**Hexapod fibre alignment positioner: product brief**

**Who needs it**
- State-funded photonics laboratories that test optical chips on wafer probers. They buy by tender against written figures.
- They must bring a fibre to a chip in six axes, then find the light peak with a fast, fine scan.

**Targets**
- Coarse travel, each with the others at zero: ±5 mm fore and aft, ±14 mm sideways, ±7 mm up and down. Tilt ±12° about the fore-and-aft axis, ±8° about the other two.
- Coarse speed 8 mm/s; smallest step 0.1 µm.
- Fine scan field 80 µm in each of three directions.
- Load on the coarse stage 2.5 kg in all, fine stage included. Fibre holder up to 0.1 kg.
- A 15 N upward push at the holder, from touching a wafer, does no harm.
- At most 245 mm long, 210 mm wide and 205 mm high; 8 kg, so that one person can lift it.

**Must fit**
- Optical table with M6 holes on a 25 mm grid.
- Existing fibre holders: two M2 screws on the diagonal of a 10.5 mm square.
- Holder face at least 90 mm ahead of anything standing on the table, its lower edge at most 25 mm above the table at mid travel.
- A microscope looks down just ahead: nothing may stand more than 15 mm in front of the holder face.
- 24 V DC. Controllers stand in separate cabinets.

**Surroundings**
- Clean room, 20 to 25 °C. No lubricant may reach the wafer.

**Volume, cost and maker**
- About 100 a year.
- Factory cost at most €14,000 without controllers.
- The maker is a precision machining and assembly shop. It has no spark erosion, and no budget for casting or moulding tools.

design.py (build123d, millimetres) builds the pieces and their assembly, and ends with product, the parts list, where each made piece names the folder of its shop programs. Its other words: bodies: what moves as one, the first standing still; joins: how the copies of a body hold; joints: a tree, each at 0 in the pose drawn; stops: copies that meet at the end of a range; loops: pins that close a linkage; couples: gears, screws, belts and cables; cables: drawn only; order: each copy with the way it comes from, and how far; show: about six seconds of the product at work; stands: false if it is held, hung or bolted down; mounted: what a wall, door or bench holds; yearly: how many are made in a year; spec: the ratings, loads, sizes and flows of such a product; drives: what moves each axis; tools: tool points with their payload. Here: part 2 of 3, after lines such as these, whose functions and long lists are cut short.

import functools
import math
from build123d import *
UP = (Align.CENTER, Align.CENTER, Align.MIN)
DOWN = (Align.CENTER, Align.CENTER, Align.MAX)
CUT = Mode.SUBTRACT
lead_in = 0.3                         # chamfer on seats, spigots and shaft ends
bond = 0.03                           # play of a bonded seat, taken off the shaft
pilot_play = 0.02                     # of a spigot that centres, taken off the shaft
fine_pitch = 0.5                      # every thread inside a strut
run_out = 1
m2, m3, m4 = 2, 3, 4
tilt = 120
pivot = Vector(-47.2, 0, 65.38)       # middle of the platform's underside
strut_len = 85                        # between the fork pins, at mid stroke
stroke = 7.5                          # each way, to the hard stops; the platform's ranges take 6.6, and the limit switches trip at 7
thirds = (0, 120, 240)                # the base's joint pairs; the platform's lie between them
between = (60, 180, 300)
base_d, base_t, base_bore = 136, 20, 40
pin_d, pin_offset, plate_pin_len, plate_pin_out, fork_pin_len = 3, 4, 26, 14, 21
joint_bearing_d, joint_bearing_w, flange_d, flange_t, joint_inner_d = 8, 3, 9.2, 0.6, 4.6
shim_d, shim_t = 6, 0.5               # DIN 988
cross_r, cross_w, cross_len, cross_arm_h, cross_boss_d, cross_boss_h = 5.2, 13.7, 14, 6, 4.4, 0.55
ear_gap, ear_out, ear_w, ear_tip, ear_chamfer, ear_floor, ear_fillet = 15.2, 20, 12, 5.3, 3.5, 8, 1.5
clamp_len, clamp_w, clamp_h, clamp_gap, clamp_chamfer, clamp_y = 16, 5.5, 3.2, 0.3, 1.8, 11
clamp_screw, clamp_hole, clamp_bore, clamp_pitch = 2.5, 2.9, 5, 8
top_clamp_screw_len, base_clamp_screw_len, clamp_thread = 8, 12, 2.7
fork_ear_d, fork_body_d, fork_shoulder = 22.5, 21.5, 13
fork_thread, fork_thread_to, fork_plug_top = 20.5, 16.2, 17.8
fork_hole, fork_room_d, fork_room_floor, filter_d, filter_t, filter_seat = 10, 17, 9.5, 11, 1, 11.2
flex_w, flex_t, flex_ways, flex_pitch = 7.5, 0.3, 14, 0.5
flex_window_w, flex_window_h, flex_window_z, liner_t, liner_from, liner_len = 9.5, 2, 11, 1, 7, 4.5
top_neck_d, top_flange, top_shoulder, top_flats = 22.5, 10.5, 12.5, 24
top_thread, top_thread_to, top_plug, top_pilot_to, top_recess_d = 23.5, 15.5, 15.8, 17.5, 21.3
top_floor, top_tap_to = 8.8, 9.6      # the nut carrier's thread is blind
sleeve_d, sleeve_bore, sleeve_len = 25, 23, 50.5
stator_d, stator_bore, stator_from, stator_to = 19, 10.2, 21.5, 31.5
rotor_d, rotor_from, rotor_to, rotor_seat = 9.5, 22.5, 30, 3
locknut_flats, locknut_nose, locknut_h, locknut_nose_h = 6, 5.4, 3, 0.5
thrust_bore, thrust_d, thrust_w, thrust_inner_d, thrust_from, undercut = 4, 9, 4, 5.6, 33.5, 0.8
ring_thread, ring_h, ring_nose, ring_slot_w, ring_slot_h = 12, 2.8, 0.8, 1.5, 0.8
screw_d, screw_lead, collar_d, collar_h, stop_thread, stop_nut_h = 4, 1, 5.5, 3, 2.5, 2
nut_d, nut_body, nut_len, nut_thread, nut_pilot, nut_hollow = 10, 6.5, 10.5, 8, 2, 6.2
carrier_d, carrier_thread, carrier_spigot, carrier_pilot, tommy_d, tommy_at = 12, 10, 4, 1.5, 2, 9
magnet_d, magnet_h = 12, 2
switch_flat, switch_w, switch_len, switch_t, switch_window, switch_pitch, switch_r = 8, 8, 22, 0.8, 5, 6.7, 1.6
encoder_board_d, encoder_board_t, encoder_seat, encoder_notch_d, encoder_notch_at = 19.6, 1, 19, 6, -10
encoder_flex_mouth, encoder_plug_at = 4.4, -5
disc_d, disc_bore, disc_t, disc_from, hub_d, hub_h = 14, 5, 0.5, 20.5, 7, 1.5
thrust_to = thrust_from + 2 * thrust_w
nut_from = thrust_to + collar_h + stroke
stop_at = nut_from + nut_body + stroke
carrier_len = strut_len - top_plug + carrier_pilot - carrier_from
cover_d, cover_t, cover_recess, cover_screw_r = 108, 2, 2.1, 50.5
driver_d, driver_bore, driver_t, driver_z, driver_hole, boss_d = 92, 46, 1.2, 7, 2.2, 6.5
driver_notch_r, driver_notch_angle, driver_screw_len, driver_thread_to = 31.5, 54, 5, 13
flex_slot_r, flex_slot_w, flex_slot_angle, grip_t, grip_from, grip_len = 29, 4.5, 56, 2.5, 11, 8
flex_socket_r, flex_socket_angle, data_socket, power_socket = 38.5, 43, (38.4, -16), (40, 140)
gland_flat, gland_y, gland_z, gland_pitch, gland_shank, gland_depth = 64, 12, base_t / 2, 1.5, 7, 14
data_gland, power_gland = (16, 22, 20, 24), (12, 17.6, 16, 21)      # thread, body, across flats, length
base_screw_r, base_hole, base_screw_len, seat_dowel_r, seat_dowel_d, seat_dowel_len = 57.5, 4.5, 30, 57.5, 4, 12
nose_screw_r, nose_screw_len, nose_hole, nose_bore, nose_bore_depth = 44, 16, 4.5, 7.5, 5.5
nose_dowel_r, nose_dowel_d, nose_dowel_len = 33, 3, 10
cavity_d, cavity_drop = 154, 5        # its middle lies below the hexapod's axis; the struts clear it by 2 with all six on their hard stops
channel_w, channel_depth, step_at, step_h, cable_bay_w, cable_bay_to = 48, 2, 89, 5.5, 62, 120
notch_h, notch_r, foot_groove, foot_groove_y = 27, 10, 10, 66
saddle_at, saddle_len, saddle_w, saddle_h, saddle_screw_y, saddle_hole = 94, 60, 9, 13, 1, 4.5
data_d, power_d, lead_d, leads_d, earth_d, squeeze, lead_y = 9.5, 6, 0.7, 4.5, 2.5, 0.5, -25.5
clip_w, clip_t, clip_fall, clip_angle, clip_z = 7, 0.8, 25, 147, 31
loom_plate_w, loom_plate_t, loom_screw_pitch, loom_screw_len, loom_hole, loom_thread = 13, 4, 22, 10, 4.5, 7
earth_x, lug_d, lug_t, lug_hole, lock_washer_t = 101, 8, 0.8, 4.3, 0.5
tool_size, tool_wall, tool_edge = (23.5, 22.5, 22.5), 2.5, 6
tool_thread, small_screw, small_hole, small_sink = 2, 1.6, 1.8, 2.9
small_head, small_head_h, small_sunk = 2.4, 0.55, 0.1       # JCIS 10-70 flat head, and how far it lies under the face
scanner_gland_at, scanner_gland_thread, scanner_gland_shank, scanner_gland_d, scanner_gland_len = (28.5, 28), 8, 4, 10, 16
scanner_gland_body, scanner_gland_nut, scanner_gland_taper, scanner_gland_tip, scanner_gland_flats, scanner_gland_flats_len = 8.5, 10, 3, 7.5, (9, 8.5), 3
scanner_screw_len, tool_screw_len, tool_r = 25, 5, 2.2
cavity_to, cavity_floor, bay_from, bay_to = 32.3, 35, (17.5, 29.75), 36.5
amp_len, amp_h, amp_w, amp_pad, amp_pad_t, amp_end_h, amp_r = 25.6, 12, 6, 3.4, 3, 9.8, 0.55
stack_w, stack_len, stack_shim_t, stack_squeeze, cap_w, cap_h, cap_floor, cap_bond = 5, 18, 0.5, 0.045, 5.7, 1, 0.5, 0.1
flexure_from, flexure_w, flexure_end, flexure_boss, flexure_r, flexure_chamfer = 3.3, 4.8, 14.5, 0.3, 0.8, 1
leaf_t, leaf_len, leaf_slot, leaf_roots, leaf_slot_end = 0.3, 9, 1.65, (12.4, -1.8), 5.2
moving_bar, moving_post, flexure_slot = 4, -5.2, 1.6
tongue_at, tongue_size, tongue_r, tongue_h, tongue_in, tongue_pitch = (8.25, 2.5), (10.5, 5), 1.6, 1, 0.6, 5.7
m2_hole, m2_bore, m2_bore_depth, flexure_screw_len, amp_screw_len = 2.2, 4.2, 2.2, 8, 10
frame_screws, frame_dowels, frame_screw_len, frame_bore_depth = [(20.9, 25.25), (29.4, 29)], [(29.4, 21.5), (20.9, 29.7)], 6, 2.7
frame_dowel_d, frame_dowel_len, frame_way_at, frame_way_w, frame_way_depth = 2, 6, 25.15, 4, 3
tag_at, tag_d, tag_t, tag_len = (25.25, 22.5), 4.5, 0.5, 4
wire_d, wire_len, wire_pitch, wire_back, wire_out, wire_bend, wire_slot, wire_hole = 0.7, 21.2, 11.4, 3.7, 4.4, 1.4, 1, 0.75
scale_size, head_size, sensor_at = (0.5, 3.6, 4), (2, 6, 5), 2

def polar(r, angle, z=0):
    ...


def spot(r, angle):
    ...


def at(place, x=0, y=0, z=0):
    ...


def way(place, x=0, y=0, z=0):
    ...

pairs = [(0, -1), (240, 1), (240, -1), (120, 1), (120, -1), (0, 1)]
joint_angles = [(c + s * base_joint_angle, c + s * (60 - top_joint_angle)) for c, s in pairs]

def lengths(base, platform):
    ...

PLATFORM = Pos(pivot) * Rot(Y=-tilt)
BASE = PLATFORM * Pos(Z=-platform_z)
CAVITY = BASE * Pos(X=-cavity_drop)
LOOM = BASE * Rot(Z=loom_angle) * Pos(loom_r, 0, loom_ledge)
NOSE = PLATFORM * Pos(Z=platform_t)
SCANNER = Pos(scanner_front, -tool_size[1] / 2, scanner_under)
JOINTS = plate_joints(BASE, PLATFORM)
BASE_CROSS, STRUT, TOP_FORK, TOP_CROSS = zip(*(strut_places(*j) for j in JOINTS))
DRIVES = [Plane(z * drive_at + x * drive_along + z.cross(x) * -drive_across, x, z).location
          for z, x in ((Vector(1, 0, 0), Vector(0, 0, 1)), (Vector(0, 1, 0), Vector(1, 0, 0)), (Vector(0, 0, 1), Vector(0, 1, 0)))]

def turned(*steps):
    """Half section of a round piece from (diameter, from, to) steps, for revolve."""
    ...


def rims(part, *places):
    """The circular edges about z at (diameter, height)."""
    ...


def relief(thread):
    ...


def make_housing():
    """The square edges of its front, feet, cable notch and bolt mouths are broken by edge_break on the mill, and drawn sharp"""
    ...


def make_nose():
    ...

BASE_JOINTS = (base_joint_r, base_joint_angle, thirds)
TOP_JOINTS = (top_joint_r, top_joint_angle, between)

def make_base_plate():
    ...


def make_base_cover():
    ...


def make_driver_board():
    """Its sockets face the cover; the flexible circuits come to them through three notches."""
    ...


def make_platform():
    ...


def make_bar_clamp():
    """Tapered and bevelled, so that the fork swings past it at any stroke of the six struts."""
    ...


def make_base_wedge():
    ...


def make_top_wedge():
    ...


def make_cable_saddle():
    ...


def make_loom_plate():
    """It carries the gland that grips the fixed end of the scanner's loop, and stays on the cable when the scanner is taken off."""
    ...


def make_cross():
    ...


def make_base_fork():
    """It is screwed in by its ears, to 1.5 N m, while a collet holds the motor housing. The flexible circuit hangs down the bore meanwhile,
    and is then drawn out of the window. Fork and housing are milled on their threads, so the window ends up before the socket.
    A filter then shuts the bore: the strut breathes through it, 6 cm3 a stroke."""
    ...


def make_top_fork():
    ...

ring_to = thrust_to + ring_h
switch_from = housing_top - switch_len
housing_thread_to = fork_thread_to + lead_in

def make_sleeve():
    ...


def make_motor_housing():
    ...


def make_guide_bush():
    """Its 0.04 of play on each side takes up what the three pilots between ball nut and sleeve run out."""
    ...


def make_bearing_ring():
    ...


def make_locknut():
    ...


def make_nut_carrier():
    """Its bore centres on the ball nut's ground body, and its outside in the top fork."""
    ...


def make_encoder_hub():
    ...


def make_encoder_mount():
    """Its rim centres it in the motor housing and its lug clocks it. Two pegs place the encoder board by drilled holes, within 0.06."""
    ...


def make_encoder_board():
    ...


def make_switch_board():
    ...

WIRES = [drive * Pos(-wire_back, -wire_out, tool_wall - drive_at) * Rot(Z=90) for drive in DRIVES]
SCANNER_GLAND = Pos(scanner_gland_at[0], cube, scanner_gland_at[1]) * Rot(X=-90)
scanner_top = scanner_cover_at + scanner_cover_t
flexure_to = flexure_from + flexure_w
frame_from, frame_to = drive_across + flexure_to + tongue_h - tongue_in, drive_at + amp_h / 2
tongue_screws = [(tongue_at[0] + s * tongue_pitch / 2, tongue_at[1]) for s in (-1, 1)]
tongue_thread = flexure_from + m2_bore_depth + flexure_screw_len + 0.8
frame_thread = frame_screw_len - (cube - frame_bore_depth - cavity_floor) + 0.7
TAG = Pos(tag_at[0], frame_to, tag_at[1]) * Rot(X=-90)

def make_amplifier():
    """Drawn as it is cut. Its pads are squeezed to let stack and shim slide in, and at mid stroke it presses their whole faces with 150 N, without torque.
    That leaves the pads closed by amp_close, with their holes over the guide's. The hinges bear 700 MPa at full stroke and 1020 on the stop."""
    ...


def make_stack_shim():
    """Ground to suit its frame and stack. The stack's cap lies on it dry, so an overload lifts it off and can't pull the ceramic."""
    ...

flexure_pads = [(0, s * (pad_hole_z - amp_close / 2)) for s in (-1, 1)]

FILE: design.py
def flexure_profile():
    """A parallelogram of two leaves: the bar that carries the hairpin can only slide along the drive. The three guides hold the tool platform
    with 0.5 N/um along x, 0.31 N/um across it and 170 N m/rad; a full stroke tilts it by 0.03 mrad."""
    edge, slot, bar = amp_h / 2 - leaf_t, amp_h / 2 - leaf_t - leaf_slot, moving_bar - amp_h / 2
    low, high = leaf_roots
    window = [(low - leaf_len, -edge), (low, -edge), (low, -slot), (leaf_slot_end, -slot), (leaf_slot_end, bar + flexure_slot), (high, bar + flexure_slot),
              (high, edge), (high - leaf_len, edge), (high - leaf_len, slot), (moving_post, slot), (moving_post, bar), (low - leaf_len, bar)]
    with BuildSketch() as profile:
        with Locations((-amp_len / 2, 0)):
            Rectangle(amp_len / 2 + flexure_end, amp_h, align=(Align.MIN, Align.CENTER))
        chamfer(profile.vertices().sort_by_distance((-amp_len, amp_h))[0], flexure_chamfer)
        Polygon(*window, align=None, mode=CUT)
        fillet([profile.vertices().sort_by_distance(window[k])[0] for k in (0, 1, 2, 4, 6, 7, 8, 10)], flexure_r)
    return profile.sketch


def tongue_outline(play=0):
    with BuildSketch(Plane.XZ.offset(flexure_to)) as tongue:
        with Locations(tongue_at):
            RectangleRounded(tongue_size[0] - play, tongue_size[1] - play, tongue_r - play / 2)
    return tongue.sketch


def flexure_bosses():
    with BuildSketch(Plane.XZ.offset(flexure_from)) as bosses:
        with Locations(*flexure_pads):
            Circle(amp_pad_t / 2)
    return bosses.sketch


def make_guide_flexure():
    profile, tongue, bosses = flexure_profile(), tongue_outline(pilot_play), flexure_bosses()
    with BuildPart() as guide:
        extrude(Plane.XZ.offset(flexure_from) * profile, amount=flexure_w)
        extrude(tongue, amount=tongue_h)
        extrude(bosses, amount=-flexure_boss)
        with Locations(*[Pos(x, -flexure_from, z) * Rot(X=-90) for x, z in tongue_screws]):
            CounterBoreHole(m2_hole / 2, m2_bore / 2, m2_bore_depth)
        with Locations(*[Pos(x, 0, z) * Rot(X=90) for x, z in flexure_pads]):
            Hole(small_screw / 2)
        with Locations((-wire_back, -wire_out, -amp_h / 2)):
            with GridLocations(wire_pitch, 0, 2, 1):
                Cylinder(wire_hole / 2, moving_bar + 0.2, align=UP, mode=CUT)
    return guide.part


def make_scanner_frame():
    """The three guides sit in its pockets, so that the whole drive is built and tried in the open before it goes into the body."""
    tongue, size = tongue_outline(), frame_to - frame_from
    with BuildPart() as frame:
        with Locations((frame_from, frame_from, frame_from)):
            Box(size, size, cavity_floor - frame_from, align=Align.MIN)
        for drive in DRIVES:
            extrude(drive * tongue, amount=tongue_h, mode=CUT)
            with Locations(*[drive * Pos(x, 0, z) * Rot(X=90) for x, z in tongue_screws]):
                Cylinder(m2 / 2, tongue_thread, align=UP, mode=CUT)
        with Locations((frame_way_at, frame_from, cavity_floor)):       # way for the leads
            Box(frame_way_w, size, frame_way_depth, align=(Align.CENTER, Align.MIN, Align.MAX), mode=CUT)
        with Locations(*[(*p, cavity_floor) for p in frame_screws]):
            Hole(m2 / 2, frame_thread)
        with Locations(*[(*p, cavity_floor) for p in frame_dowels]):
            Hole(frame_dowel_d / 2, frame_dowel_len / 2)
        with Locations(TAG):
            Hole(m2 / 2, frame_screw_len + 0.2)
    return frame.part


def make_flexure_wire():
    """A hairpin: its two legs push the tool platform along their length, and bend for the other two axes, at under 600 MPa on the stops."""
    crown = wire_d / 2
    with BuildPart() as wire:
        with BuildLine(Plane.YZ) as path:
            FilletPolyline((-wire_pitch / 2, wire_len), (-wire_pitch / 2, crown), (wire_pitch / 2, crown), (wire_pitch / 2, wire_len), radius=wire_bend)
        with BuildSketch(Plane.XY.offset(wire_len)):
            with Locations((0, -wire_pitch / 2)):
                Circle(wire_d / 2)
        sweep(path=path.line)
    return wire.part


# ---------------------------------------------------------------- bought

def round_part(bore, *steps):
    section = turned(*steps)
    with BuildPart() as part:
        revolve(section, Axis.Z)
        if bore:
            Hole(bore / 2)
    return part.part


def make_cap_screw(d, length):
    head, key = {1.6: (3, 1.5), 2: (3.8, 1.5), 2.5: (4.5, 2), 3: (5.5, 2.5), 4: (7, 3)}[d]
    with BuildPart() as screw:
        Cylinder(head / 2, d, align=UP)
        chamfer(rims(screw, (head, d)), d / 12)
        Cylinder(d / 2, length, align=DOWN)
        with BuildSketch(Plane.XY.offset(d)):
            RegularPolygon(key / 2, 6, major_radius=False)
        extrude(amount=-0.55 * d, mode=CUT)
    return screw.part


def make_countersunk_screw(d, head, head_h, length, key=0):
    cone = (head - d) / 2
    with BuildPart() as screw:
        with Locations((0, 0, -head_h)):
            Cone(d / 2, head / 2, cone, align=UP)
        if head_h > cone + 0.01:
            Cylinder(head / 2, head_h - cone, align=DOWN)
        Cylinder(d / 2, length, align=DOWN)
        with BuildSketch():
            if key:
                RegularPolygon(key / 2, 6, major_radius=False)
            else:
                Rectangle(d, d / 4)
                Rectangle(d / 4, d)
        extrude(amount=-d / 3, mode=CUT)
    return screw.part


def make_pin(d, length):
    with BuildPart() as pin:
        Cylinder(d / 2, length, align=UP)
        chamfer(pin.edges().filter_by(GeomType.CIRCLE), lead_in)
    return pin.part


def make_joint_bearing_outer():
    with BuildPart() as ring:
        add(round_part(joint_inner_d + 0.2, (joint_bearing_d - bond, flange_t - joint_bearing_w, 0), (flange_d, 0, flange_t)))
        with Locations((0, 0, flange_t)):       # the shield lies a little back
            Cylinder(joint_bearing_d / 2 - 0.6, 0.2, align=DOWN, mode=CUT)
    return ring.part


def make_ball_screw():
    """The locknut's thread ends in an undercut inside the lower bearing, so the nut clamps a pair that is as much under its width."""
    lock, journal = thrust_from - locknut_h - 0.5, thrust_from + undercut
    return round_part(0, (rotor_seat - bond, disc_from, lock), (thrust_bore, lock, thrust_from), (relief(thrust_bore), thrust_from, journal), (thrust_bore, journal, thrust_to),
                      (collar_d, thrust_to, thrust_to + collar_h), (screw_d, thrust_to + collar_h, stop_at), (stop_thread, stop_at, stop_at + stop_nut_h + 0.2))


def make_ball_nut():
    with BuildPart() as nut:        # the stop nut runs into its hollow spigot
        add(round_part(screw_d + 0.1, (nut_d - pilot_play, 0, nut_body), (nut_thread, nut_body, nut_len)))
        with Locations((0, 0, nut_body)):
            Cylinder(nut_hollow / 2, nut_len - nut_body, align=UP, mode=CUT)
    return nut.part


def make_stop_nut():
    with BuildPart() as nut:
        with BuildSketch():
            RegularPolygon(stop_thread, 6, major_radius=False)
        extrude(amount=stop_nut_h)
        Hole(stop_thread / 2)
    return nut.part


def make_gland(thread, d, flats, length, shank, grips):
    with BuildPart() as gland:
        add(round_part(grips + 0.2, (thread, -shank, 0), (d, 0, 0.3 * length), (0.85 * d, 0.3 * length, 0.55 * length), (d, 0.55 * length, length)))
        chamfer(rims(gland, (d, length)), d / 10)
        with Locations((0, 0, -shank)):
            Cylinder(0.7 * thread / 2, shank + length / 2, align=UP, mode=CUT)
        with PolarLocations(flats / 2, 6):      # spanner flats
            Box(d, d, length, align=(Align.MIN, Align.CENTER, Align.MIN), mode=CUT)
    return gland.part


def make_scanner_gland():
    """Drawn tightened: the seal in its nut grips the cable's sleeve, and the cone in its body the screen."""
    d, straight = scanner_gland_d, scanner_gland_len - scanner_gland_taper
    with BuildPart() as gland:
        add(round_part(0, (scanner_gland_thread, -scanner_gland_shank, 0), (d, 0, scanner_gland_body), (scanner_gland_thread, scanner_gland_body, scanner_gland_nut),
                       (d, scanner_gland_nut, straight)))
        with Locations((0, 0, straight)):
            Cone(d / 2, scanner_gland_tip / 2, scanner_gland_taper, align=UP)
        chamfer(rims(gland, (d, 0)), lead_in)
        Hole(leads_d / 2)
        for flats, z, length, angle in zip(scanner_gland_flats, (0, scanner_gland_nut), (scanner_gland_flats_len, d), (90, 0)):      # of body and nut
            with Locations((0, 0, z)):
                with PolarLocations(flats / 2, 2, start_angle=angle):
                    Box(d, d, length, align=(Align.MIN, Align.CENTER, Align.MIN), mode=CUT)
    return gland.part


def make_flex_sleeve(wall, length):
    """Silicone tube that lies flat on the flexible circuit. It is drawn at its free thickness: window and slot squeeze its walls by 15 %."""
    with BuildPart() as sleeve:
        with BuildSketch():
            SlotOverall(flex_w + 2 * wall, flex_t + 2 * wall, rotation=90)
            Rectangle(flex_t, flex_w, mode=CUT)
        extrude(amount=length)
    return sleeve.part


clip_r = cavity_d / 2 - clip_t - leads_d / 2


def make_cable_clip():
    with BuildPart() as clip:       # its foam back follows the housing's wall
        with BuildSketch(Plane.XZ):
            with Locations((clip_r, 0)):
                Circle(leads_d / 2 + clip_t / 2 + 0.2)
                Rectangle(leads_d, clip_w, align=(Align.MIN, Align.CENTER))
                Circle(leads_d / 2, mode=CUT)
                Rectangle(leads_d, leads_d / 2, align=(Align.MAX, Align.CENTER), mode=CUT)
        extrude(amount=clip_w / 2, both=True)
        Cylinder(cavity_d / 2, cavity_d, rotation=(clip_fall, 0, 180), mode=Mode.INTERSECT)
    return clip.part


def make_earth_lug():
    with BuildPart() as lug:
        Cylinder(lug_d / 2, lug_t, align=UP)
        Box(lug_d / 2, lug_d, lug_t, align=(Align.CENTER, Align.MIN, Align.MIN))
        with Locations((0, 0.8 * lug_d, lug_d / 4)):
            Cylinder(lug_d / 4, 0.5 * lug_d, rotation=(90, 0, 0))
        Hole(lug_hole / 2)
    return lug.part


def make_earth_tag():
    with BuildPart() as tag:
        Cylinder(tag_d / 2, tag_t, align=UP)
        Box(tag_d / 2, tag_len, tag_t, align=(Align.CENTER, Align.MAX, Align.MIN))
        Hole(m2_hole / 2)
    return tag.part


def make_piezo_end():
    with BuildPart() as cap:        # it guards the ceramic's edges and spreads the load over its whole face
        with Locations((0, 0, cap_floor)):
            Box(cap_w, cap_w, cap_h, align=DOWN)
        Box(stack_w + cap_bond, stack_w + cap_bond, cap_h, align=DOWN, mode=CUT)
    return cap.part


def make_block(x, y, z):
    with BuildPart() as block:
        Box(x, y, z, align=UP)
    return block.part


# ---------------------------------------------------------------- the product

FLIP = Rot(X=180)
PLATES = [j for pair in JOINTS for j in pair]               # twelve joints: each strut's foot, then its head
CROSSES = [c for pair in zip(BASE_CROSS, TOP_CROSS) for c in pair]
FORKS = [f for pair in zip(STRUT, TOP_FORK) for f in pair]
BEARINGS = [place for cross, fork in zip(CROSSES, FORKS) for place in (
    cross * Rot(X=-90) * Pos(Z=cross_w / 2), cross * Rot(X=90) * Pos(Z=cross_w / 2),
    fork * Rot(Y=90) * Pos(Z=ear_out / 2), fork * Rot(Y=-90) * Pos(Z=ear_out / 2))]
BAR_SIDES = [s for _, s in pairs for _ in range(2)]         # the side of each joint that faces away from its pair
EARTH = Pos(earth_x, 0, notch_h) * FLIP
CLIP = CAVITY * Rot(Z=clip_angle) * Pos(Z=clip_z) * Rot(X=-clip_fall)
LOOM_GLAND = LOOM * Pos(Z=loom_plate_t)
SOCKETS = [BASE * Rot(Z=c + s * flex_socket_angle) for c, s in pairs]
SIX, TWELVE, THREE = range(1, 7), range(1, 13), range(1, 4)
AXES = dict(zip(THREE, "xyz"))


def named(piece, *numbers):
    return [f"{piece}-{n}" for n in numbers]


def of_each(pieces, n):
    return [f"{piece}-{n}" for piece in pieces]


def outer(j, *which):
    """Bearings 1 and 2 of joint j sit in its cross, 3 and 4 in its fork."""
    return named("Joint bearing outer", *(4 * j - 4 + k for k in which))


def inner(j, *which):
    return named("Joint bearing inner", *(4 * j - 4 + k for k in which))


def two(piece, n):
    return named(piece, 2 * n - 1, 2 * n)


def every(piece, count):
    return named(piece, *range(1, count + 1))


def thread(male, d, pitch, a, b):
    return {"male": male, "d": d, "pitch": pitch, "from": a if isinstance(a, tuple) else (0, 0, a), "to": b if isinstance(b, tuple) else (0, 0, b)}


def made(folder, material, finish, **more):
    return {"folder": folder, "material": material, "finish": finish, **more}


def bought(name, finish, material, grams, **more):
    return {"bought": name, "finish": finish, "material": material, "grams": grams, **more}


def put(copies, place, x=0, y=0, z=0, travel=30):
    return {"put": [copies] if isinstance(copies, str) else copies, "from": way(place, x, y, z), "travel": travel}


ALU, STAINLESS, STEEL = "aluminium 6061-T6", "stainless steel 303", "bearing steel 100Cr6"
HARD = "stainless steel 420"        # hardened and tempered to 48 HRC
NICKEL, BRIGHT, BLACK, SILVER = "#b5a99c satin nickel", "stainless steel", "#141416 anodised", "#e2e2e2 aluminium"
JOINT_BEARING = "flanged ball bearing MF83ZZ 3 x 8 x 3"
THRUST_BEARING = "angular contact ball bearing 4 x 9 x 4, preloaded pair"
BALL_SCREW = "ground ball screw 4 x 1 with preloaded nut and machined ends"
MOTOR = "frameless brushless torque motor 19 x 10, 24 V, 40 ohms, 8 mNm at 0.2 A, 20 mNm peak at 0.5 A"
PIEZO = "multilayer piezo stack actuator 5 x 5 x 18, ceramic insulated, with a bonded steel end cap, 1.5 uF, 21 um from -20 to 120 V"
SENSOR = "miniature incremental linear encoder, 5 V"

pieces = {
    "Housing": made("housing", ALU, NICKEL),
    "Base plate": made("base_plate", ALU, NICKEL),
    "Base cover": made("base_cover", "aluminium 5052-H32", "aluminium"),
    "Driver board": made("driver_board", "FR4", "green plastic"),
    "Cable saddle": made("cable_saddle", ALU, "aluminium"),
    "Loom plate": made("loom_plate", "aluminium 5052-H32", "aluminium"),
    "Platform": made("platform", ALU, NICKEL),
    "Nose": made("nose", ALU, NICKEL),
    "Bar clamp": made("bar_clamp", HARD, BRIGHT),
    "Base wedge": made("base_wedge", HARD, BRIGHT),
    "Top wedge": made("top_wedge", HARD, BRIGHT),
    "Cross": made("cross", STAINLESS, BRIGHT),
    "Base fork": made("base_fork", STAINLESS, BRIGHT, threads=[thread(True, fork_thread, fine_pitch, fork_shoulder + run_out, fork_thread_to)]),
    "Top fork": made("top_fork", STAINLESS, BRIGHT, threads=[thread(True, top_thread, fine_pitch, top_shoulder + run_out, top_thread_to),
                                                              thread(False, carrier_thread, fine_pitch, top_plug - carrier_pilot, top_tap_to)]),
    "Motor housing": made("motor_housing", STAINLESS, BRIGHT, threads=[thread(False, fork_thread, fine_pitch, fork_shoulder, housing_thread_to),
                                                                        thread(False, ring_thread, fine_pitch, ring_to, thrust_to + ring_nose - lead_in)]),
    "Sleeve": made("sleeve", "stainless steel 304", BRIGHT, threads=[thread(False, top_thread, fine_pitch, sleeve_len, sleeve_len - top_plug + top_shoulder)]),
    "Guide bush": made("guide_bush", "phosphor bronze", "bronze"),
    "Bearing ring": made("bearing_ring", STAINLESS, BRIGHT, threads=[thread(True, ring_thread, fine_pitch, ring_nose, ring_h)]),
    "Locknut": made("locknut", STAINLESS, BRIGHT, threads=[thread(False, thrust_bore, fine_pitch, 0, locknut_h)]),
    "Nut carrier": made("nut_carrier", STAINLESS, BRIGHT, threads=[thread(False, nut_thread, fine_pitch, nut_pilot, nut_pilot + nut_len - nut_body + 1),
                                                                    thread(True, carrier_thread, fine_pitch, carrier_len + run_out, carrier_len + carrier_spigot)]),
    "Encoder hub": made("encoder_hub", ALU, "aluminium"),
    "Encoder mount": made("encoder_mount", ALU, "aluminium"),
    "Encoder board": made("encoder_board", "FR4", "green plastic"),
    "Switch board": made("switch_board", "FR4", "green plastic"),
    "Scanner body": made("scanner_body", ALU, BLACK),
    "Scanner cover": made("scanner_cover", "aluminium 5052-H32", BLACK),
    "Tool platform": made("tool_platform", ALU, SILVER),
    "Tool core": made("tool_core", ALU, "aluminium"),
    "Flexure amplifier": made("amplifier", HARD, BRIGHT),
    "Stack shim": made("stack_shim", "stainless spring steel 301", BRIGHT),
    "Guide flexure": made("guide_flexure", "aluminium 7075-T6", "aluminium"),
    "Scanner frame": made("scanner_frame", ALU, "aluminium"),
    "Flexure wire": made("flexure_wire", "stainless spring steel 301", BRIGHT, flexible=True),
    "Piezo stack": bought(PIEZO, "#4a5a50 plastic", "ceramic", 3.5),
    "Piezo end piece": bought(PIEZO, BRIGHT, "stainless steel 304", 0.15),
    "Scanner read head": bought(SENSOR, "black plastic", "PBT-GF30", 0.3),
    "Scanner scale": bought(SENSOR, "chrome", "glass", 0.03),
    "Stator": bought(MOTOR, "copper", "electrical steel M270-35A", 13),
    "Rotor": bought(MOTOR, "blackened steel", "magnet", 3.6),
    "Ball screw": bought(BALL_SCREW, BRIGHT, STEEL, 4.8, threads=[thread(True, thrust_bore, fine_pitch, thrust_from - locknut_h - 0.5, thrust_from),
                                                                  thread(True, stop_thread, 0.45, stop_at, stop_at + stop_nut_h + 0.2)]),
    "Ball nut": bought(BALL_SCREW, BRIGHT, STEEL, 4.5, threads=[thread(True, nut_thread, fine_pitch, nut_body, nut_len)]),
    "Thrust bearing outer": bought(THRUST_BEARING, BRIGHT, STEEL, 0.65),
    "Thrust bearing inner": bought(THRUST_BEARING, BRIGHT, STEEL, 0.35),
    "Joint bearing outer": bought(JOINT_BEARING, BRIGHT, STEEL, 0.5),
    "Joint bearing inner": bought(JOINT_BEARING, BRIGHT, STEEL, 0.2),
    "Encoder disc": bought("reflective glass code disc 14 x 5 x 0.5, with index and commutation tracks", "chrome", "glass", 0.17),
    "Switch magnet": bought("ring magnet 12 x 10 x 2, NdFeB", "nickel", "magnet", 0.5),
    "Stop nut": {"bought": "ISO4032 M2.5", "finish": BRIGHT},
    "Plate pin": bought("hardened ground shaft 3 x 26", BRIGHT, STEEL, 1.4),
    "Joint shim": bought("shim ring DIN 988 3 x 6 x 0.5", BRIGHT, "stainless spring steel 301", 0.08),
    "Fork pin": bought("hardened ground shaft 3 x 21", BRIGHT, STEEL, 1.2),
    "Seat dowel": {"bought": "ISO2338 4x12"},
    "Nose dowel": {"bought": "ISO2338 3x10"},
    "Frame dowel": {"bought": "ISO2338 2x6"},
    "Base clamp screw": {"bought": "ISO4762 M2.5x12", "finish": BRIGHT},
    "Top clamp screw": {"bought": "ISO4762 M2.5x8", "finish": BRIGHT},
    "Seat screw": {"bought": "ISO4762 M4x30", "finish": BRIGHT},
    "Nose screw": {"bought": "ISO4762 M4x16", "finish": BRIGHT},
    "Scanner screw": {"bought": "ISO4762 M3x25", "finish": BRIGHT},
    "Saddle screw": {"bought": "ISO4762 M4x20", "finish": BRIGHT},
    "Loom screw": {"bought": "ISO4762 M4x10", "finish": BRIGHT},
    "Earth screw": {"bought": "ISO4762 M4x8", "finish": BRIGHT},
    "Board screw": {"bought": "ISO4762 M2x5", "finish": BRIGHT},
    "Cover screw": {"bought": "ISO10642 M2x8", "finish": BRIGHT},
    "Guide screw": {"bought": "ISO4762 M2x8", "finish": BRIGHT},
    "Frame screw": {"bought": "ISO4762 M2x6", "finish": BRIGHT},
    "Small cap screw": {"bought": "ISO4762 M1.6x10", "finish": BRIGHT},
    "Small flat screw": bought("countersunk cross-recess precision screw JCIS 10-70 M1.6x5, head 2.4 x 0.55", BRIGHT, "stainless steel 304", 0.07,
                               threads=[thread(True, small_screw, 0.35, -small_head_h, -tool_screw_len)]),
    "Flex liner": bought("silicone tube 5 x 7, 4.5 long", "clear", "silicone", 0.1),
    "Flex grip": bought("silicone tube 5 x 10, 8 long", "clear", "silicone", 0.5),
    "Strut filter": bought("sintered filter disc 11 x 1, 5 um", BRIGHT, "sintered stainless steel", 0.5),
    "Cable clip": bought("self-adhesive cable clip for 4.5 mm", "white plastic", "PA6", 0.2),
    "Data gland": bought("EMC cable gland M16x1.5 for 4.5 to 10 mm, 20 across flats", "nickel", "brass C360", 28, threads=[thread(True, data_gland[0], gland_pitch, 0, -gland_shank)]),
    "Cable gland": bought("EMC cable gland M12x1.5 for 3.5 to 7 mm, 16 across flats", "nickel", "brass C360", 18, threads=[thread(True, power_gland[0], gland_pitch, 0, -gland_shank)]),
    "Scanner gland": bought("miniature EMC cable gland M8x1 for 3.5 to 5 mm", "nickel", "brass C360", 5, threads=[thread(True, scanner_gland_thread, 1, 0, -scanner_gland_shank)]),
    "Earth lug": bought("ring cable lug M4, 1.5 mm2", "tin", "copper", 0.7),
    "Earth tag": bought("solder tag M2", "tin", "brass C360", 0.07),
    "Lock washer": bought("serrated lock washer DIN 6798 A 4.3", BRIGHT, "stainless spring steel 301", 0.15),
}

# Every thread but the earth screw's is set with locking compound, which the joins leave out
# The clamp screws take 0.15 N m, 300 N each: a bar clamp then holds its pin with 180 N along it, and bears 590 MPa.
bodies = {"frame": ["Housing-1"]}
joints, loops, couples, stops, drives, joins = [], [], [], [], [], []

for i in SIX:
    foot, head, strut = 2 * i - 1, 2 * i, STRUT[i - 1]
    for j, name in ((foot, f"base cross {i}"), (head, f"top cross {i}")):
        bodies[name] = of_each(("Cross", "Fork pin"), j) + outer(j, 1, 2) + inner(j, 3, 4)
        # Every bearing is a slip fit, set in retaining compound. While it cures, a jig presses each pair's free rings together with 10 N;
        # the two shims keep that preload on the plate pin, and fill the pocket to 0.1.
        joins += [[f"Fork pin-{j}", c, "glue"] for c in [f"Cross-{j}"] + inner(j, 3, 4)]
        joins += [[c, f"Cross-{j}", "glue"] for c in outer(j, 1, 2)]
        joins += [[c, f"Plate pin-{j}", "glue"] for c in inner(j, 1, 2) + two("Joint shim", j)]
        joins += [[c, f"{'Base' if j == foot else 'Top'} fork-{i}", "glue"] for c in outer(j, 3, 4)]
    bodies[f"motor {i}"] = of_each(("Base fork", "Flex liner", "Strut filter", "Motor housing", "Stator", "Guide bush", "Bearing ring", "Encoder mount", "Encoder board", "Switch board"), i) \
        + two("Thrust bearing outer", i) + outer(foot, 3, 4)
    bodies[f"screw {i}"] = of_each(("Ball screw", "Rotor", "Locknut", "Encoder hub", "Encoder disc", "Stop nut"), i) + two("Thrust bearing inner", i)
    bodies[f"sleeve {i}"] = of_each(("Top fork", "Sleeve", "Nut carrier", "Ball nut", "Switch magnet"), i) + outer(head, 3, 4)
    joins += [[f"{a}-{i}", f"{b}-{i}", "glue"] for a, b in (("Stator", "Motor housing"), ("Guide bush", "Motor housing"), ("Switch board", "Motor housing"),
              ("Encoder mount", "Motor housing"), ("Encoder board", "Encoder mount"), ("Rotor", "Ball screw"), ("Encoder hub", "Ball screw"), ("Encoder disc", "Encoder hub"),
              ("Switch magnet", "Ball nut"), ("Strut filter", "Base fork"))]
    # Liner and grip are pulled in stretched, wet with silicone adhesive. They hold the circuit with 20 and 50 N by their squeeze alone; it lies slack from them to its sockets.
    joins += [[f"Flex liner-{i}", f"Base fork-{i}", "glue"], [f"Flex grip-{i}", "Base plate-1", "glue"]]
    hinge = lambda name, on, moves, place, **axis: {"name": f"{name} {i}", "type": "hinge", "on": on, "moves": moves, "at": place.position, "axis": way(place, **axis)}
    swing = {"range": [-15, 15]}
    joints += [hinge("base pin", "frame", f"base cross {i}", BASE_CROSS[i - 1], y=1) | swing,
               hinge("base fork", f"base cross {i}", f"motor {i}", strut, x=1) | swing,
               hinge("rotor", f"motor {i}", f"screw {i}", strut * Pos(Z=thrust_from + thrust_w), z=1),
               {"name": f"strut {i}", "type": "turn-slide", "on": f"motor {i}", "moves": f"sleeve {i}", "at": at(strut, z=nut_from), "axis": way(strut, z=1),
                "range": {"slide": [-stroke, stroke], "turn": [-20, 20]}},
               hinge("top fork", f"sleeve {i}", f"top cross {i}", TOP_FORK[i - 1], x=1) | swing]
    if i == 1:
        joints.append(hinge("top pin", "top cross 1", "platform", TOP_CROSS[0], y=1) | swing)
    else:
        loops += [{"between": [f"top cross {i}", "platform"], "at": at(TOP_CROSS[i - 1], y=s * (cross_w / 2 - 1)), "axis": way(TOP_CROSS[i - 1], y=1)}
                  for s in (-1, 1)]     # the pin's two bearings
    # The nut's turn on the screw, the strut's sixth freedom, adds up to 0.04 of stroke, which the controller takes off
    couples.append({"follows": f"rotor {i}", "drive": f"strut {i}.slide", "ratio": -360 / screw_lead, "between": of_each(("Ball screw", "Ball nut"), i), "unit": True})
    stops += [{"joint": f"strut {i}.slide", "at": -stroke, "between": of_each(("Ball nut", "Ball screw"), i)},
              {"joint": f"strut {i}.slide", "at": stroke, "between": of_each(("Ball nut", "Stop nut"), i)}]
    # 8 and 20 mNm on a 1 mm lead, at 80 % efficiency; 600 rpm. The full 2.5 kg on the platform asks 32 N at most.
    drives.append({"joint": f"strut {i}.slide", "by": of_each(("Stator", "Rotor"), i), "rated": 40, "peak": 100, "speed": 10, "brake": False})

fine = 0.05                         # the scanner's travel, each way
bodies["platform"] = ["Platform-1", "Nose-1", "Scanner body-1", "Scanner cover-1", "Scanner gland-1", "Scanner frame-1", "Earth tag-1", *every("Top wedge", 3),
                      *every("Top clamp screw", 18), *every("Nose screw", 3), *every("Nose dowel", 2), *every("Scanner screw", 2), *named("Small flat screw", 7, 8, 9),
                      *every("Guide screw", 6), *every("Frame screw", 3), *every("Frame dowel", 2),
                      *[c for j in TWELVE[1::2] for c in of_each(("Plate pin", "Bar clamp"), j) + inner(j, 1, 2) + two("Joint shim", j)],
                      *[c for k in THREE for c in of_each(("Flexure amplifier", "Piezo stack", "Stack shim", "Scanner read head"), k)]]
bodies["tool"] = ["Tool platform-1", "Tool core-1", *every("Small flat screw", 6)]
# Three drives push the one tool platform in parallel; each hairpin is potted at both ends, in conductive epoxy, and bends aside for the other two.
for k, axis in AXES.items():
    drive, hairpin = SCANNER * DRIVES[k - 1], SCANNER * WIRES[k - 1]
    bodies[f"guide {axis}"] = of_each(("Guide flexure", "Piezo end piece", "Scanner scale"), k) + two("Small cap screw", k)
    bodies[f"hairpin {axis}"] = [f"Flexure wire-{k}"]
    joints += [{"name": f"fine {axis}", "type": "slide", "on": "platform", "moves": f"guide {axis}", "at": drive.position, "axis": way(drive, z=1),
                "range": [-fine, fine], "flexes": f"Guide flexure-{k}"},
               {"name": f"hairpin {axis}", "type": "hinge", "on": f"guide {axis}", "moves": f"hairpin {axis}", "at": at(hairpin, 0, wire_pitch / 2, wire_len - moving_bar / 2),
                "axis": way(hairpin, y=1), "range": [-1, 1], "flexes": f"Flexure wire-{k}"}]
    crown = {"at": at(hairpin, z=wire_d / 2), "axis": way(hairpin, y=1)}
    if k == 1:
        joints.append({"name": "crown x", "type": "turn-slide", "on": "hairpin x", "moves": "tool", "range": {"slide": [-0.4, 0.4], "turn": [-1, 1]}} | crown)
    else:
        loops.append(crown | {"between": ["tool", f"hairpin {axis}"], "type": "slot", "along": way(hairpin, y=1), "axis": way(drive, z=1)})
    # 15 N across x takes 49 um of the 51 each way, and the whole stroke gives 31 N. Of those 49, 20 are the platform's tilt, which no read head sees.
    drives.append({"joint": f"fine {axis}", "by": of_each(("Piezo stack", "Piezo end piece"), k), "rated": 15, "peak": 25, "speed": 10, "brake": False})
    joins += [[f"{a}-{k}", f"{b}-{k}", "glue"] for a, b in (("Piezo stack", "Flexure amplifier"), ("Stack shim", "Flexure amplifier"), ("Flexure amplifier", "Guide flexure"),
                                                            ("Scanner scale", "Guide flexure"), ("Scanner read head", "Guide flexure"), ("Flexure wire", "Guide flexure"))]
joins.append(["Cable clip-1", "Housing-1", "glue"])
# The dowels are m6 in H7, a light drive fit, drawn at size
joins += [[c, "Housing-1", "press"] for c in every("Seat dowel", 2)] + [[c, "Platform-1", "press"] for c in every("Nose dowel", 2)]
joins += [[c, "Scanner frame-1", "press"] for c in every("Frame dowel", 2)]


def joint_steps(j):
    cross = CROSSES[j - 1]
    return [put(f"Cross-{j}", cross, z=1), put(outer(j, 1) + inner(j, 1), cross, y=1), put(outer(j, 2) + inner(j, 2), cross, y=-1), put(f"Plate pin-{j}", cross, y=1),
            put(f"Joint shim-{2 * j - 1}", cross, y=1), put(f"Joint shim-{2 * j}", cross, y=-1)]


def fork_steps(j):
    fork = FORKS[j - 1]
    return [{"group": f"cross {j}", "steps": joint_steps(j)}, put(f"@cross {j}", fork, z=-1), put(f"Fork pin-{j}", fork, x=1),
            put(outer(j, 3) + inner(j, 3), fork, x=1), put(outer(j, 4) + inner(j, 4), fork, x=-1)]


def strut_steps(i):
    strut = STRUT[i - 1]
    above = lambda *pieces: put(of_each(pieces, i), strut, z=1, travel=70)
    below = lambda *pieces: put(of_each(pieces, i), strut, z=-1)
    return [above("Motor housing"), *[put(of_each(("Thrust bearing outer", "Thrust bearing inner"), n), strut, z=1) for n in (2 * i - 1, 2 * i)],
            above("Bearing ring"), above("Ball screw", "Ball nut"), below("Locknut"), above("Switch magnet"), above("Stop nut"), above("Nut carrier"),
            put(f"Switch board-{i}", strut, x=-1), below("Stator", "Rotor"), below("Encoder hub"), below("Encoder disc"), below("Encoder mount"), below("Encoder board"),
            below("Base fork"), put(f"Flex liner-{i}", strut, x=-1), below("Strut filter"),
            above("Guide bush"), above("Sleeve"), above("Top fork"), *fork_steps(2 * i - 1), *fork_steps(2 * i)]


def bar_steps(j, screw, first, face):
    """A bar clamp is slid over its pin and screwed on at once."""
    return [put(f"Bar clamp-{j}", PLATES[j - 1], y=BAR_SIDES[j - 1], travel=12), put(named(screw, first, first + 1), BASE, z=face)]


def wedge_steps(wedge, n, plate, centre, screw, face):
    return [{"put": [f"{wedge}-{n}"], "path": [way(plate, z=-1.3 * face), way(plate, *polar(40, centre))]}, put(two(screw, 6 + n), BASE, z=face)]


def drive_steps(k):
    """The stack is preloaded, and scale and read head are bonded flush with the guide's edges, before either goes on the frame."""
    drive = SCANNER * DRIVES[k - 1]
    amplifier = [put(f"Flexure amplifier-{k}", drive, y=1), put(of_each(("Piezo stack", "Piezo end piece"), k), drive, y=1), put(f"Stack shim-{k}", drive, y=1)]
    guide = [put(f"Guide flexure-{k}", drive, y=-1), put(f"Scanner scale-{k}", drive, y=-1), put(f"Scanner read head-{k}", drive, y=-1)]
    return [{"group": f"guide {k}", "steps": guide}, put(f"@guide {k}", drive, y=1), put(two("Guide screw", k), drive, y=1),
            {"group": f"amplifier {k}", "steps": amplifier}, put(f"@amplifier {k}", drive, y=1), put(two("Small cap screw", k), drive, y=1)]


def first_screw(angle, joint_places):
    """The number of the first screw of the bar clamp at the joint with that angle."""
    _, half, centres = joint_places
    return 1 + 2 * [round(c + s * half, 1) % 360 for c in centres for s in (-1, 1)].index(round(angle, 1) % 360)


# Each strut is clamped to the base as it is put in. The platform then rests on the six struts, each pin in its bed and its shims in its pocket.
hexapod_steps = [put("Base plate-1", BASE, z=1)]
for i, (angle, _) in zip(SIX, joint_angles):
    hexapod_steps += [{"group": f"strut {i}", "steps": strut_steps(i)}, put(f"@strut {i}", BASE, z=1, travel=120),
                      *bar_steps(2 * i - 1, "Base clamp screw", first_screw(angle, BASE_JOINTS), -1)]
hexapod_steps += [*[step for n, c in zip(THREE, thirds) for step in wedge_steps("Base wedge", n, BASE, c, "Base clamp screw", -1)], put("Platform-1", BASE, z=1),
                  *[step for i, (_, angle) in zip(SIX, joint_angles) for step in bar_steps(2 * i, "Top clamp screw", first_screw(angle, TOP_JOINTS), 1)],
                  *[step for n, c in zip(THREE, between) for step in wedge_steps("Top wedge", n, PLATFORM, c, "Top clamp screw", 1)],
                  put("Data gland-1", BASE, x=-1), put("Cable gland-1", BASE, x=-1), put(every("Flex grip", 6), BASE, z=-1), put("Driver board-1", BASE, z=-1),
                  put(every("Board screw", 6), BASE, z=-1), put("Base cover-1", BASE, z=-1), put(every("Cover screw", 6), BASE, z=-1)]
cartridge_steps = [put("Scanner frame-1", SCANNER, z=1), put(every("Frame dowel", 2), SCANNER, z=1), put("Earth tag-1", SCANNER, y=1), put("Frame screw-3", SCANNER, y=1),
                   *[step for k in THREE for step in drive_steps(k)]]
# The core goes in once the cartridge is dowelled in the body. Two ground shoulder screws, a tool, stand in the body's reamed holes and draw it onto their shoulders,
# within 0.05 of its place between the stops. The hairpins are potted through the body's open corner, with the stacks at mid stroke; after the cure the two screws come out.
scanner_steps = [put("Scanner body-1", SCANNER, z=1), put("Scanner gland-1", SCANNER, y=1),
                 {"group": "cartridge", "steps": cartridge_steps}, put("@cartridge", SCANNER, z=-1, travel=45), put(every("Frame screw", 2), SCANNER, z=1),
                 put("Tool core-1", SCANNER, z=-1), *[put(f"Flexure wire-{k}", SCANNER * DRIVES[k - 1], z=-1) for k in THREE],
                 put("Scanner cover-1", SCANNER, z=-1), put(named("Small flat screw", 7, 8, 9), SCANNER, z=-1), put("Tool platform-1", SCANNER, -1, -1, -1),
                 *[put(two("Small flat screw", k), SCANNER * DRIVES[k - 1], z=-1) for k in THREE]]
order = [put("Housing-1", Pos(), z=1), put(every("Seat dowel", 2), BASE, z=1, travel=110),
         {"group": "hexapod", "steps": hexapod_steps}, put("@hexapod", BASE, z=1, travel=120), put(every("Seat screw", 3), BASE, z=1, travel=130),
         put("Cable clip-1", BASE, z=1, travel=70), {"group": "anchor", "steps": [put("Loom plate-1", BASE, z=1), put("Scanner gland-2", BASE, z=1)]},
         put("@anchor", BASE, z=1, travel=40), put(every("Loom screw", 2), BASE, z=1, travel=40), put("Cable saddle-1", BASE, z=1, travel=70), put("Saddle screw-1", BASE, z=1, travel=70),
         put("Earth lug-1", Pos(), z=-1), put("Lock washer-1", Pos(), z=-1), put("Earth screw-1", Pos(), z=-1, travel=40),
         put(every("Nose dowel", 2), BASE, z=1), put("Nose-1", BASE, z=1), put(every("Nose screw", 3), BASE, z=1, travel=50),
         {"group": "scanner", "steps": scanner_steps}, put("@scanner", SCANNER, z=-1, travel=50), put(every("Scanner screw", 2), SCANNER, z=-1, travel=50)]


def pose(x=0, y=0, z=0, rx=0, ry=0, rz=0):
    """The six strut strokes that shift the platform by x, y, z and turn it about the pivot."""
    platform = Pos(pivot + Vector(x, y, z)) * Rot(rx, ry, rz) * Rot(Y=-tilt)
    return {f"strut {i}.slide": round(length - strut_len, 2) for i, length in zip(SIX, lengths(BASE, platform))}


def scan(x, y, z):
    return {"fine x": x * fine, "fine y": y * fine, "fine z": z * fine}


def bundle(d, finish, offsets, *points):
    """Cores side by side through points (body, frame, place, direction, across)."""
    cores = []
    for a, b in offsets:
        through = []
        for body, frame, place, direction, across in points:
            ahead = way(frame, *direction).normalized()
            side = (way(frame, *across) - ahead * ahead.dot(way(frame, *across))).normalized()
            through.append([body, at(frame, *place) + side * a + ahead.cross(side) * b, ahead])
        cores.append({"d": d, "finish": finish, "through": through})
    return cores


def cable(d, finish, *points):
    return [{"d": d, "finish": finish, "through": [[body, at(frame, *place), way(frame, *direction).normalized()] for body, frame, place, direction in points]}]


def round_base(r, angle, z, turn):
    return "frame", BASE, polar(r, angle, z), polar(1, angle + 90 * turn)


# Supply and signals. Both controllers stand in cabinets of their own; their motion-stop input cuts the motors' 24 V and the piezo amplifiers.
#   24 V for the motors: two cores of the black cable, gland, keyed plug on the driver board, 4 A fuse, MOSFET against reversal, surge clamp, six DRV8313
#     three-phase bridges, each cut off at 0.5 A by its shunt (a motor takes 0.2 A), amber flexible circuit (0.5 A a way), encoder board, plug, stator.
#   24 V for the logic: the other two cores, which stay on through a stop, so that no count is lost. Fuse, diode and a 5 V step-down converter feed
#     the commutating controllers and, through a resettable 0.2 A fuse for each strut, its encoder and its three Hall switches.
#   Beige data cable, three 20-way plugs, pressed on after it is drawn through its gland: sign and magnitude through TTL buffers to each driver, and an enable line;
#     differential A and B, reference and two limits back. The reference line tells on which side of its reference switch the strut stands, and turns over on the code disc's index.
#   -20 to 120 V, 0.1 A and 5 V from the piezo controller: three white leads for each fine axis, the stack's pair and the read head's cable.
#     A green-yellow core earths the scanner's bare frame, and with it guides, amplifiers and tool platform; the screen ends in the scanner's gland.
#   Green-yellow earth wire on a screw of its own in the housing. There are no fans and no holding brakes.
#   Without the motors' 24 V or the enable line, normally closed relays on the driver board short each winding. The platform then sinks, a strut at 13 mm/s under
#     the full load, and reaches the mounting plane before the hard stops: it is parked clear of the work before it is switched off.
#     A supervisor holds the bridges off until 20 ms after the relays are lit, so that none drives into the short.
WORLD, DOWNHILL, ACROSS = Pos(), (-1, 0, 0), (0, 1, 0)
saddle_end, under_parts, socket_z = saddle_at + saddle_w / 2, cover_recess + 1.3, driver_z - 1.1
cables = cable(data_d, "#c4b49c rubber", ("frame", BASE, (-gland_flat - 3, -gland_y, gland_z), DOWNHILL), ("frame", BASE, (-gland_flat - data_gland[3], -gland_y, gland_z), DOWNHILL),
               ("frame", BASE, (-saddle_end - 2, -gland_y, step_h + data_d / 2), DOWNHILL), ("frame", WORLD, (111, 1 - gland_y, 12.3), (1, 0.05, -0.2)),
               ("frame", WORLD, (145, -7, 7.2), (1, 0.08, -0.06)), ("frame", WORLD, (172, -5, 6), (1, 0.05, 0)))
cables += cable(power_d, "black rubber", ("frame", BASE, (-gland_flat - 3, gland_y, gland_z), DOWNHILL), ("frame", BASE, (-gland_flat - power_gland[3] + 2, gland_y, gland_z), DOWNHILL),
                ("frame", BASE, (-saddle_at, gland_y, step_h + power_d / 2), DOWNHILL), ("frame", BASE, (-saddle_end - 3, gland_y, step_h + power_d / 2), DOWNHILL),
                ("frame", WORLD, (112, gland_y - 1, 14.5), (1, -0.05, -0.2)), ("frame", WORLD, (145, gland_y - 2, 9.6), (1, 0, -0.06)), ("frame", WORLD, (175, gland_y - 2, 8.5), (1, 0, 0)))
cables += cable(earth_d, "#9fb830 plastic", ("frame", EARTH, (0, lug_d, lug_d / 4), (0, 1, 0)), ("frame", WORLD, (earth_x + 2, -20.5, 16), (0.35, -0.1, -1)),
                ("frame", WORLD, (earth_x + 13, -20, 8), (1, 0, -0.05)), ("frame", WORLD, (170, -15, 6), (1, 0.05, 0)))
# The scanner's cable hangs in a free loop of 110 between two glands, which are 98 apart at most, on the far side and clear of every edge.
# Behind the second it runs down its groove, and through a clip to the saddle.
OUT, IN = (0, 0, 1), (0, 0, -1)
loom = [
    ("platform", SCANNER * SCANNER_GLAND, (0, 0, 1 - scanner_gland_shank), OUT, (0, 1, 0)), ("platform", SCANNER * SCANNER_GLAND, (0, 0, scanner_gland_len), OUT, (0, 1, 0)),
    ("frame", WORLD, (-47, 87, 29), (0.85, 0.1, -0.5), (0, 0, -1)), ("frame", LOOM_GLAND, (0, 0, scanner_gland_len), IN, DOWNHILL), ("frame", LOOM, (0, 0, -2), IN, DOWNHILL),
    ("frame", LOOM, (-5.8, 4, -21), (-0.25, 0.5, -0.85), DOWNHILL), *[("frame", CLIP, (clip_r, y, 0), (0, 1, 0), DOWNHILL) for y in (-3, 3)],
    ("frame", BASE, (-71.5, 4, 31), (0.2, -1, 0), DOWNHILL), ("frame", BASE, (-69, -16, 25.5), (-0.2, -0.85, -0.55), DOWNHILL),
    ("frame", BASE, (-77.5, -25, 13), (-0.7, -0.05, -0.75), (0, 0, 1)),
    ("frame", BASE, (-saddle_at + saddle_w / 2, lead_y, step_h + leads_d / 2), DOWNHILL, (0, 0, 1)), ("frame", BASE, (-saddle_end - 1, lead_y, step_h + leads_d / 2), DOWNHILL, (0, 0, 1)),
    ("frame", BASE, (-cable_bay_to + 3, lead_y + 5, step_h + leads_d / 2 + 0.5), (-1, 0.25, 0), (0, 0, 1)),
    ("frame", WORLD, (114, -17, 4), (1, 0.1, -0.1), (0, 0, 1)), ("frame", WORLD, (145, -16, 2.6), (1, 0, 0), (0, 0, 1)), ("frame", WORLD, (170, -15, 2.6), (1, 0, 0), (0, 0, 1))]
leads = bundle(lead_d, "white plastic", [spot(1.5 * lead_d, 40 * n) for n in range(9)], *loom) + bundle(lead_d, "#9fb830 plastic", [(0, 0)], *loom)
cables += bundle(leads_d, "white plastic", [(0, 0)], *loom)      # their screen and sleeve
# In the base all cores run between the sockets and the cover. Those of the supply loop round to their plug, which goes in from the middle.
plug = BASE * Rot(Z=power_socket[1])
for n, finish in enumerate(("red plastic", "black plastic", "black plastic", "blue plastic")):
    cables += bundle(1.1, finish, [(1.2 * (n - 1.5), 0)],
                     ("frame", BASE, (-gland_flat - 3, gland_y, gland_z), (1, 0, 0), ACROSS), ("frame", BASE, (-gland_flat + gland_shank, gland_y, gland_z), (1, 0, 0), ACROSS),
                     ("frame", BASE, (-42, gland_y - 1, under_parts + 0.5), (1, -0.2, -0.2), ACROSS), ("frame", BASE, (-28, 9, under_parts), (1, 0.1, 0), ACROSS),
                     ("frame", BASE, (-22.3, 15.3, under_parts + 1), (0, 1, 0.2), DOWNHILL), ("frame", plug, (power_socket[0] - 4.5, 0, socket_z), (1, 0, 0), ACROSS))
for n, centre in enumerate((240, 360, 480)):        # the data cable's three bundles
    y, r, end = 2.3 * (1 - n) - gland_y, 39.5 + 2.3 * n, centre + data_socket[1]
    cables += cable(2.2, "grey plastic", ("frame", BASE, (-gland_flat - 3, y, gland_z), (1, 0, 0)), ("frame", BASE, (-gland_flat + gland_shank, y, gland_z - 1), (1, 0, -0.3)),
                    ("frame", BASE, (-43 - n / 2, y - 1, under_parts + 0.3), (1, -0.6, -0.05)), *[round_base(r, a, under_parts, 1) for a in range(214, end - 14, 30)],
                    ("frame", BASE, polar(data_socket[0], end, under_parts + 0.5), polar(1, end + 100, 0.2)))
for i, (centre, s), socket in zip(SIX, pairs, SOCKETS):
    motor, strut, pair = f"motor {i}", STRUT[i - 1], BASE * Rot(Z=centre)
    board_z = encoder_seat - encoder_board_t
    cables += bundle(flex_t, "#c8860a plastic", [(flex_pitch * (n - (flex_ways - 1) / 2), 0) for n in range(flex_ways)],
                     (motor, strut, (encoder_flex_mouth - 0.2, 0, board_z - 1), (1, 0, 0), ACROSS), (motor, strut, (encoder_flex_mouth + 2.8, 0, board_z - 4), (0, 0, -1), ACROSS),
                     (motor, strut, (encoder_flex_mouth - 0.2, 0, flex_window_z), DOWNHILL, ACROSS),
                     (motor, strut, (-liner_from - liner_len, 0, flex_window_z), DOWNHILL, ACROSS), ("frame", pair, (24, s * 10.5, base_t + 10.5), (-1, 0, 0.1), ACROSS),
                     ("frame", pair, (16.5, s * 12, base_t + 18), (0, s * 0.25, 1), ACROSS), ("frame", pair, (22.5, s * 16.5, base_t + 25), (1, s * 0.5, 0), ACROSS),
                     ("frame", pair, (27, s * 20, base_t + 17), (-0.1, s * 0.1, -1), (-s * 0.3, 1, 0)), ("frame", socket, (flex_slot_r, 0, base_t), (0, 0, -1), ACROSS),
                     ("frame", socket, (flex_slot_r, 0, socket_z + 3.5), (0, 0, -1), ACROSS), ("frame", socket, (flex_slot_r + 3.5, 0, socket_z), (1, 0, 0), ACROSS),
                     ("frame", socket, (flex_socket_r - 4.4, 0, socket_z), (1, 0, 0), ACROSS))
    # The leads of stator and switches share one plug under the encoder board, which is reached by unscrewing the base fork.
    switches = [((-switch_flat - switch_t - 0.2, 0, switch_from + 1.3), (0, 0, -1)), *[((-stator_d / 2 - 0.4, 0, z), (0, 0, -1)) for z in (stator_to + 1, stator_from)]]
    for count, finish, start, y, to in ((5, "grey plastic", switches, -0.7, -1.2), (3, "copper", [((-7.8, 1.4, stator_from), (0, 0, -1))], 1.1, 2)):
        loop = [((-7.8, y, board_z), (0, 0, -1)), ((-7.8, y, board_z - 3.5), (0, 0, -1)), ((encoder_plug_at - 1.4, (y + to) / 2, board_z - 4.9), (1, 0, 0)),
                ((encoder_plug_at, to, board_z - 3.5), (0, 0, 1)), ((encoder_plug_at, to, board_z - 2), (0, 0, 1))]
        cables += bundle(0.4, finish, [(0.45 * (n - (count - 1) / 2), 0) for n in range(count)], *[(motor, strut, *p, ACROSS) for p in start + loop])

# Inside the scanner the leads start at each stack's two electrodes, at its read head and at the earth tag, and pass over the frame or up the bay.
over, below = cavity_floor - 1.5, scanner_top + 1.4
in_way = lambda n: [((frame_way_at + n % 3 - 1, y, over + n // 3 - 0.5), (0, 1, 0)) for y in (frame_from + 1, frame_to - 0.5)]
up_bay = lambda x: [((x, 30, below), (0, 1, 0)), ((x, 33.4, below + 3.4), (0, 0, 1)), ((x, 33.2, 24), (0, 0, 1))]
over_z = lambda y: [((4.4, y, 30.5), (0, 0, 1)), ((7.5, y - 1.5, over), (1, -0.7, 0)), ((19.5, y - 10, over), (1, 0, 0))]
electrode = lambda k, x, z=0: (at(DRIVES[k], x, stack_w / 2, z), way(DRIVES[k], y=1))
head_y = -flexure_to + scale_size[1] / 2
head = lambda k, x, z, direction: (at(DRIVES[k], leaf_roots[1] - head_size[0] / 2 + x, head_y - head_size[1] / 2 + 0.5, sensor_at + z), direction)
inside = [*[[electrode(0, x, 1 + n), ((27 + n, 4.5, 20 + x), (0, 0, 1)), ((27 + n, 4.5, 30.5), (0, 0, 1)), ((27 + n, 7.5, over), (0, 1, 0)), *in_way(1 + n)] for n, x in enumerate((5.5, 7))],
          [head(0, -head_size[0] / 2, 0, (0, 0, -1)), ((28, 18.8, 8), (0, 0, -1)), ((29, 22, below), (0.2, 1, 0)), *up_bay(30.5)],
          *[[electrode(1, x), ((17.3 + x, 28.2, below), (0.5, 1, 0)), ((19 + x, 32, below), (0.5, 1, 0.1)), ((28.7 + n, 34, 12), (0.2, 0, 1)), ((28.7 + n, 33.2, 24), (0, 0, 1))]
            for n, x in enumerate((5.5, 7))],
          [head(1, -head_size[0] / 2, 0, (-1, 0, 0)), ((7.5, 27.9, 18.8), (-1, 0, 0)), ((4.4, 27.5, 22), (0, -0.1, 1)), *over_z(25.5), *in_way(0)],
          *[[electrode(2, x), *over_z(17 + x), *in_way(4 - n)] for n, x in enumerate((5.5, 7))],
          [head(2, 0, head_size[2] / 2, (0, 0, 1)), ((22, 14.5, over + 0.8), (1, 0.2, 0)), *in_way(5)],
          [(at(TAG, 0, 0.8 - tag_len, tag_t), (0.3, 0.6, 1))]]
for lead, start in zip(leads, inside):
    cables.append(lead | {"through": cable(lead_d, lead["finish"], *[("platform", SCANNER, *p) for p in start])[0]["through"] + lead["through"]})

product = {
    "name": "Hexapod fibre alignment positioner with piezo scanner",
    "yearly": 100,
    "pieces": pieces, "bodies": bodies, "joins": joins, "joints": joints, "loops": loops, "couples": couples, "stops": stops, "drives": drives,
    "tools": [{"on": "Tool platform-1", "at": at(SCANNER, 0, tool_size[1] / 2, tool_size[2] / 2), "payload_kg": 0.1},
              {"on": "Platform-1", "at": NOSE.position, "payload_kg": 1.95}],      # what nose, scanner and fibre holder leave of the hexapod's 2.5 kg
    "cables": cables, "order": order,
    "show": [{"move": pose(y=16), "seconds": 0.7}, {"move": pose(y=-16), "seconds": 1.1}, {"move": pose(ry=10), "seconds": 1.1}, {"move": pose(rx=14.5), "seconds": 1.1},
             {"move": pose(z=-8.5), "seconds": 1.2}, {"move": pose(x=-6.5), "seconds": 0.4}, {"move": pose(), "seconds": 0.7},
             {"move": scan(1, -1, 1), "seconds": 0.2}, {"move": scan(-1, 1, -1), "seconds": 0.2}, {"move": scan(0, 0, 0), "seconds": 0.2}],
    "stands": False, "mounted": ["Housing-1"],
    "spec": {"size": [219, None, 185], "grams": 6800, "volts": 24,
             "loads": [{"on": "Tool platform-1", "newtons": 15, "way": [0, 0, 1]}]},
}

if __name__ == "__main__":
    bar_clamp, base_wedge, top_wedge, cross = make_bar_clamp(), make_base_wedge(), make_top_wedge(), make_cross()
    base_fork, top_fork, motor_housing, sleeve, guide_bush = make_base_fork(), make_top_fork(), make_motor_housing(), make_sleeve(), make_guide_bush()
    flex_liner, flex_grip, shim = make_flex_sleeve(liner_t, liner_len), make_flex_sleeve(grip_t, grip_len), round_part(pin_d, (shim_d, 0, shim_t))
    strut_filter, encoder_mount, scanner_gland = round_part(0, (filter_d, 0, filter_t)), make_encoder_mount(), make_scanner_gland()
    bearing_ring, locknut, nut_carrier, encoder_hub = make_bearing_ring(), make_locknut(), make_nut_carrier(), make_encoder_hub()
    encoder_board, switch_board, amplifier, guide_flexure = make_encoder_board(), make_switch_board(), make_amplifier(), make_guide_flexure()
    joint_outer, joint_inner = make_joint_bearing_outer(), round_part(pin_d, (joint_inner_d, flange_t - joint_bearing_w, flange_t))
    thrust_outer, thrust_inner = round_part(thrust_inner_d + 0.2, (thrust_d, 0, thrust_w)), round_part(thrust_bore, (thrust_inner_d, 0, thrust_w))
    stator, rotor = round_part(stator_bore, (stator_d - bond, 0, stator_to - stator_from)), round_part(rotor_seat, (rotor_d, 0, rotor_to - rotor_from))
    ball_screw, ball_nut = make_ball_screw(), make_ball_nut()
    magnet, disc, stop_nut = round_part(nut_d, (magnet_d, 0, magnet_h)), round_part(disc_bore, (disc_d, 0, disc_t)), make_stop_nut()
    plate_pin, fork_pin = make_pin(pin_d - bond, plate_pin_len), make_pin(pin_d - bond, fork_pin_len)
    seat_dowel, nose_dowel, wire = make_pin(seat_dowel_d, seat_dowel_len), make_pin(nose_dowel_d, nose_dowel_len), make_flexure_wire()
    stack, end_piece = make_block(stack_w, stack_w, stack_len), make_piezo_end()
    stack_shim, frame_dowel, loom_screw = make_stack_shim(), make_pin(frame_dowel_d, frame_dowel_len), make_cap_screw(m4, loom_screw_len)
    read_head, glass_scale = make_block(*head_size), make_block(*scale_size)
    base_clamp_screw, top_clamp_screw = make_cap_screw(clamp_screw, base_clamp_screw_len), make_cap_screw(clamp_screw, top_clamp_screw_len)
    seat_screw, nose_screw, scanner_screw = make_cap_screw(4, base_screw_len), make_cap_screw(4, nose_screw_len), make_cap_screw(3, scanner_screw_len)
    saddle_screw, board_screw, small_cap = make_cap_screw(4, 20), make_cap_screw(m2, driver_screw_len), make_cap_screw(small_screw, amp_screw_len)
    guide_screw, frame_screw = make_cap_screw(m2, flexure_screw_len), make_cap_screw(m2, frame_screw_len)
    cover_screw, lock_washer = make_countersunk_screw(2, 4.48, 1.24, 8, key=1.3), round_part(lug_hole, (lug_d, 0, lock_washer_t))
    small_flat = make_countersunk_screw(small_screw, small_head, small_head_h, tool_screw_len)
    fine_drives = [SCANNER * d for d in DRIVES]

    assembly = Compound(children=[
        make_housing(),  # Housing
        BASE * make_base_plate(),  # Base plate
        BASE * Pos(Z=cover_recess - cover_t) * make_base_cover(),  # Base cover
        BASE * Pos(Z=driver_z) * make_driver_board(),  # Driver board
        BASE * Pos(-saddle_at, 0, step_h) * make_cable_saddle(),  # Cable saddle
        LOOM * make_loom_plate(),  # Loom plate
        PLATFORM * make_platform(),  # Platform
        NOSE * make_nose(),  # Nose
        *[p * Pos(0, s * clamp_y, clamp_gap) * bar_clamp for p, s in zip(PLATES, BAR_SIDES)],  # Bar clamp
        *[BASE * Rot(Z=a) * Pos(Z=base_t + clamp_gap) * base_wedge for a in thirds],  # Base wedge
        *[PLATFORM * Rot(Z=a) * FLIP * Pos(Z=clamp_gap) * top_wedge for a in between],  # Top wedge
        *[p * cross for p in CROSSES],  # Cross
        *[p * Rot(X=90 * s) * Pos(Z=-plate_pin_out) * plate_pin for p, s in zip(PLATES, BAR_SIDES)],  # Plate pin
        *[p * Rot(X=a) * Pos(Z=cross_w / 2 + flange_t) * shim for p in PLATES for a in (-90, 90)],  # Joint shim
        *[p * Rot(Y=90) * Pos(Z=-fork_pin_len / 2) * fork_pin for p in FORKS],  # Fork pin
        *[p * joint_outer for p in BEARINGS],  # Joint bearing outer
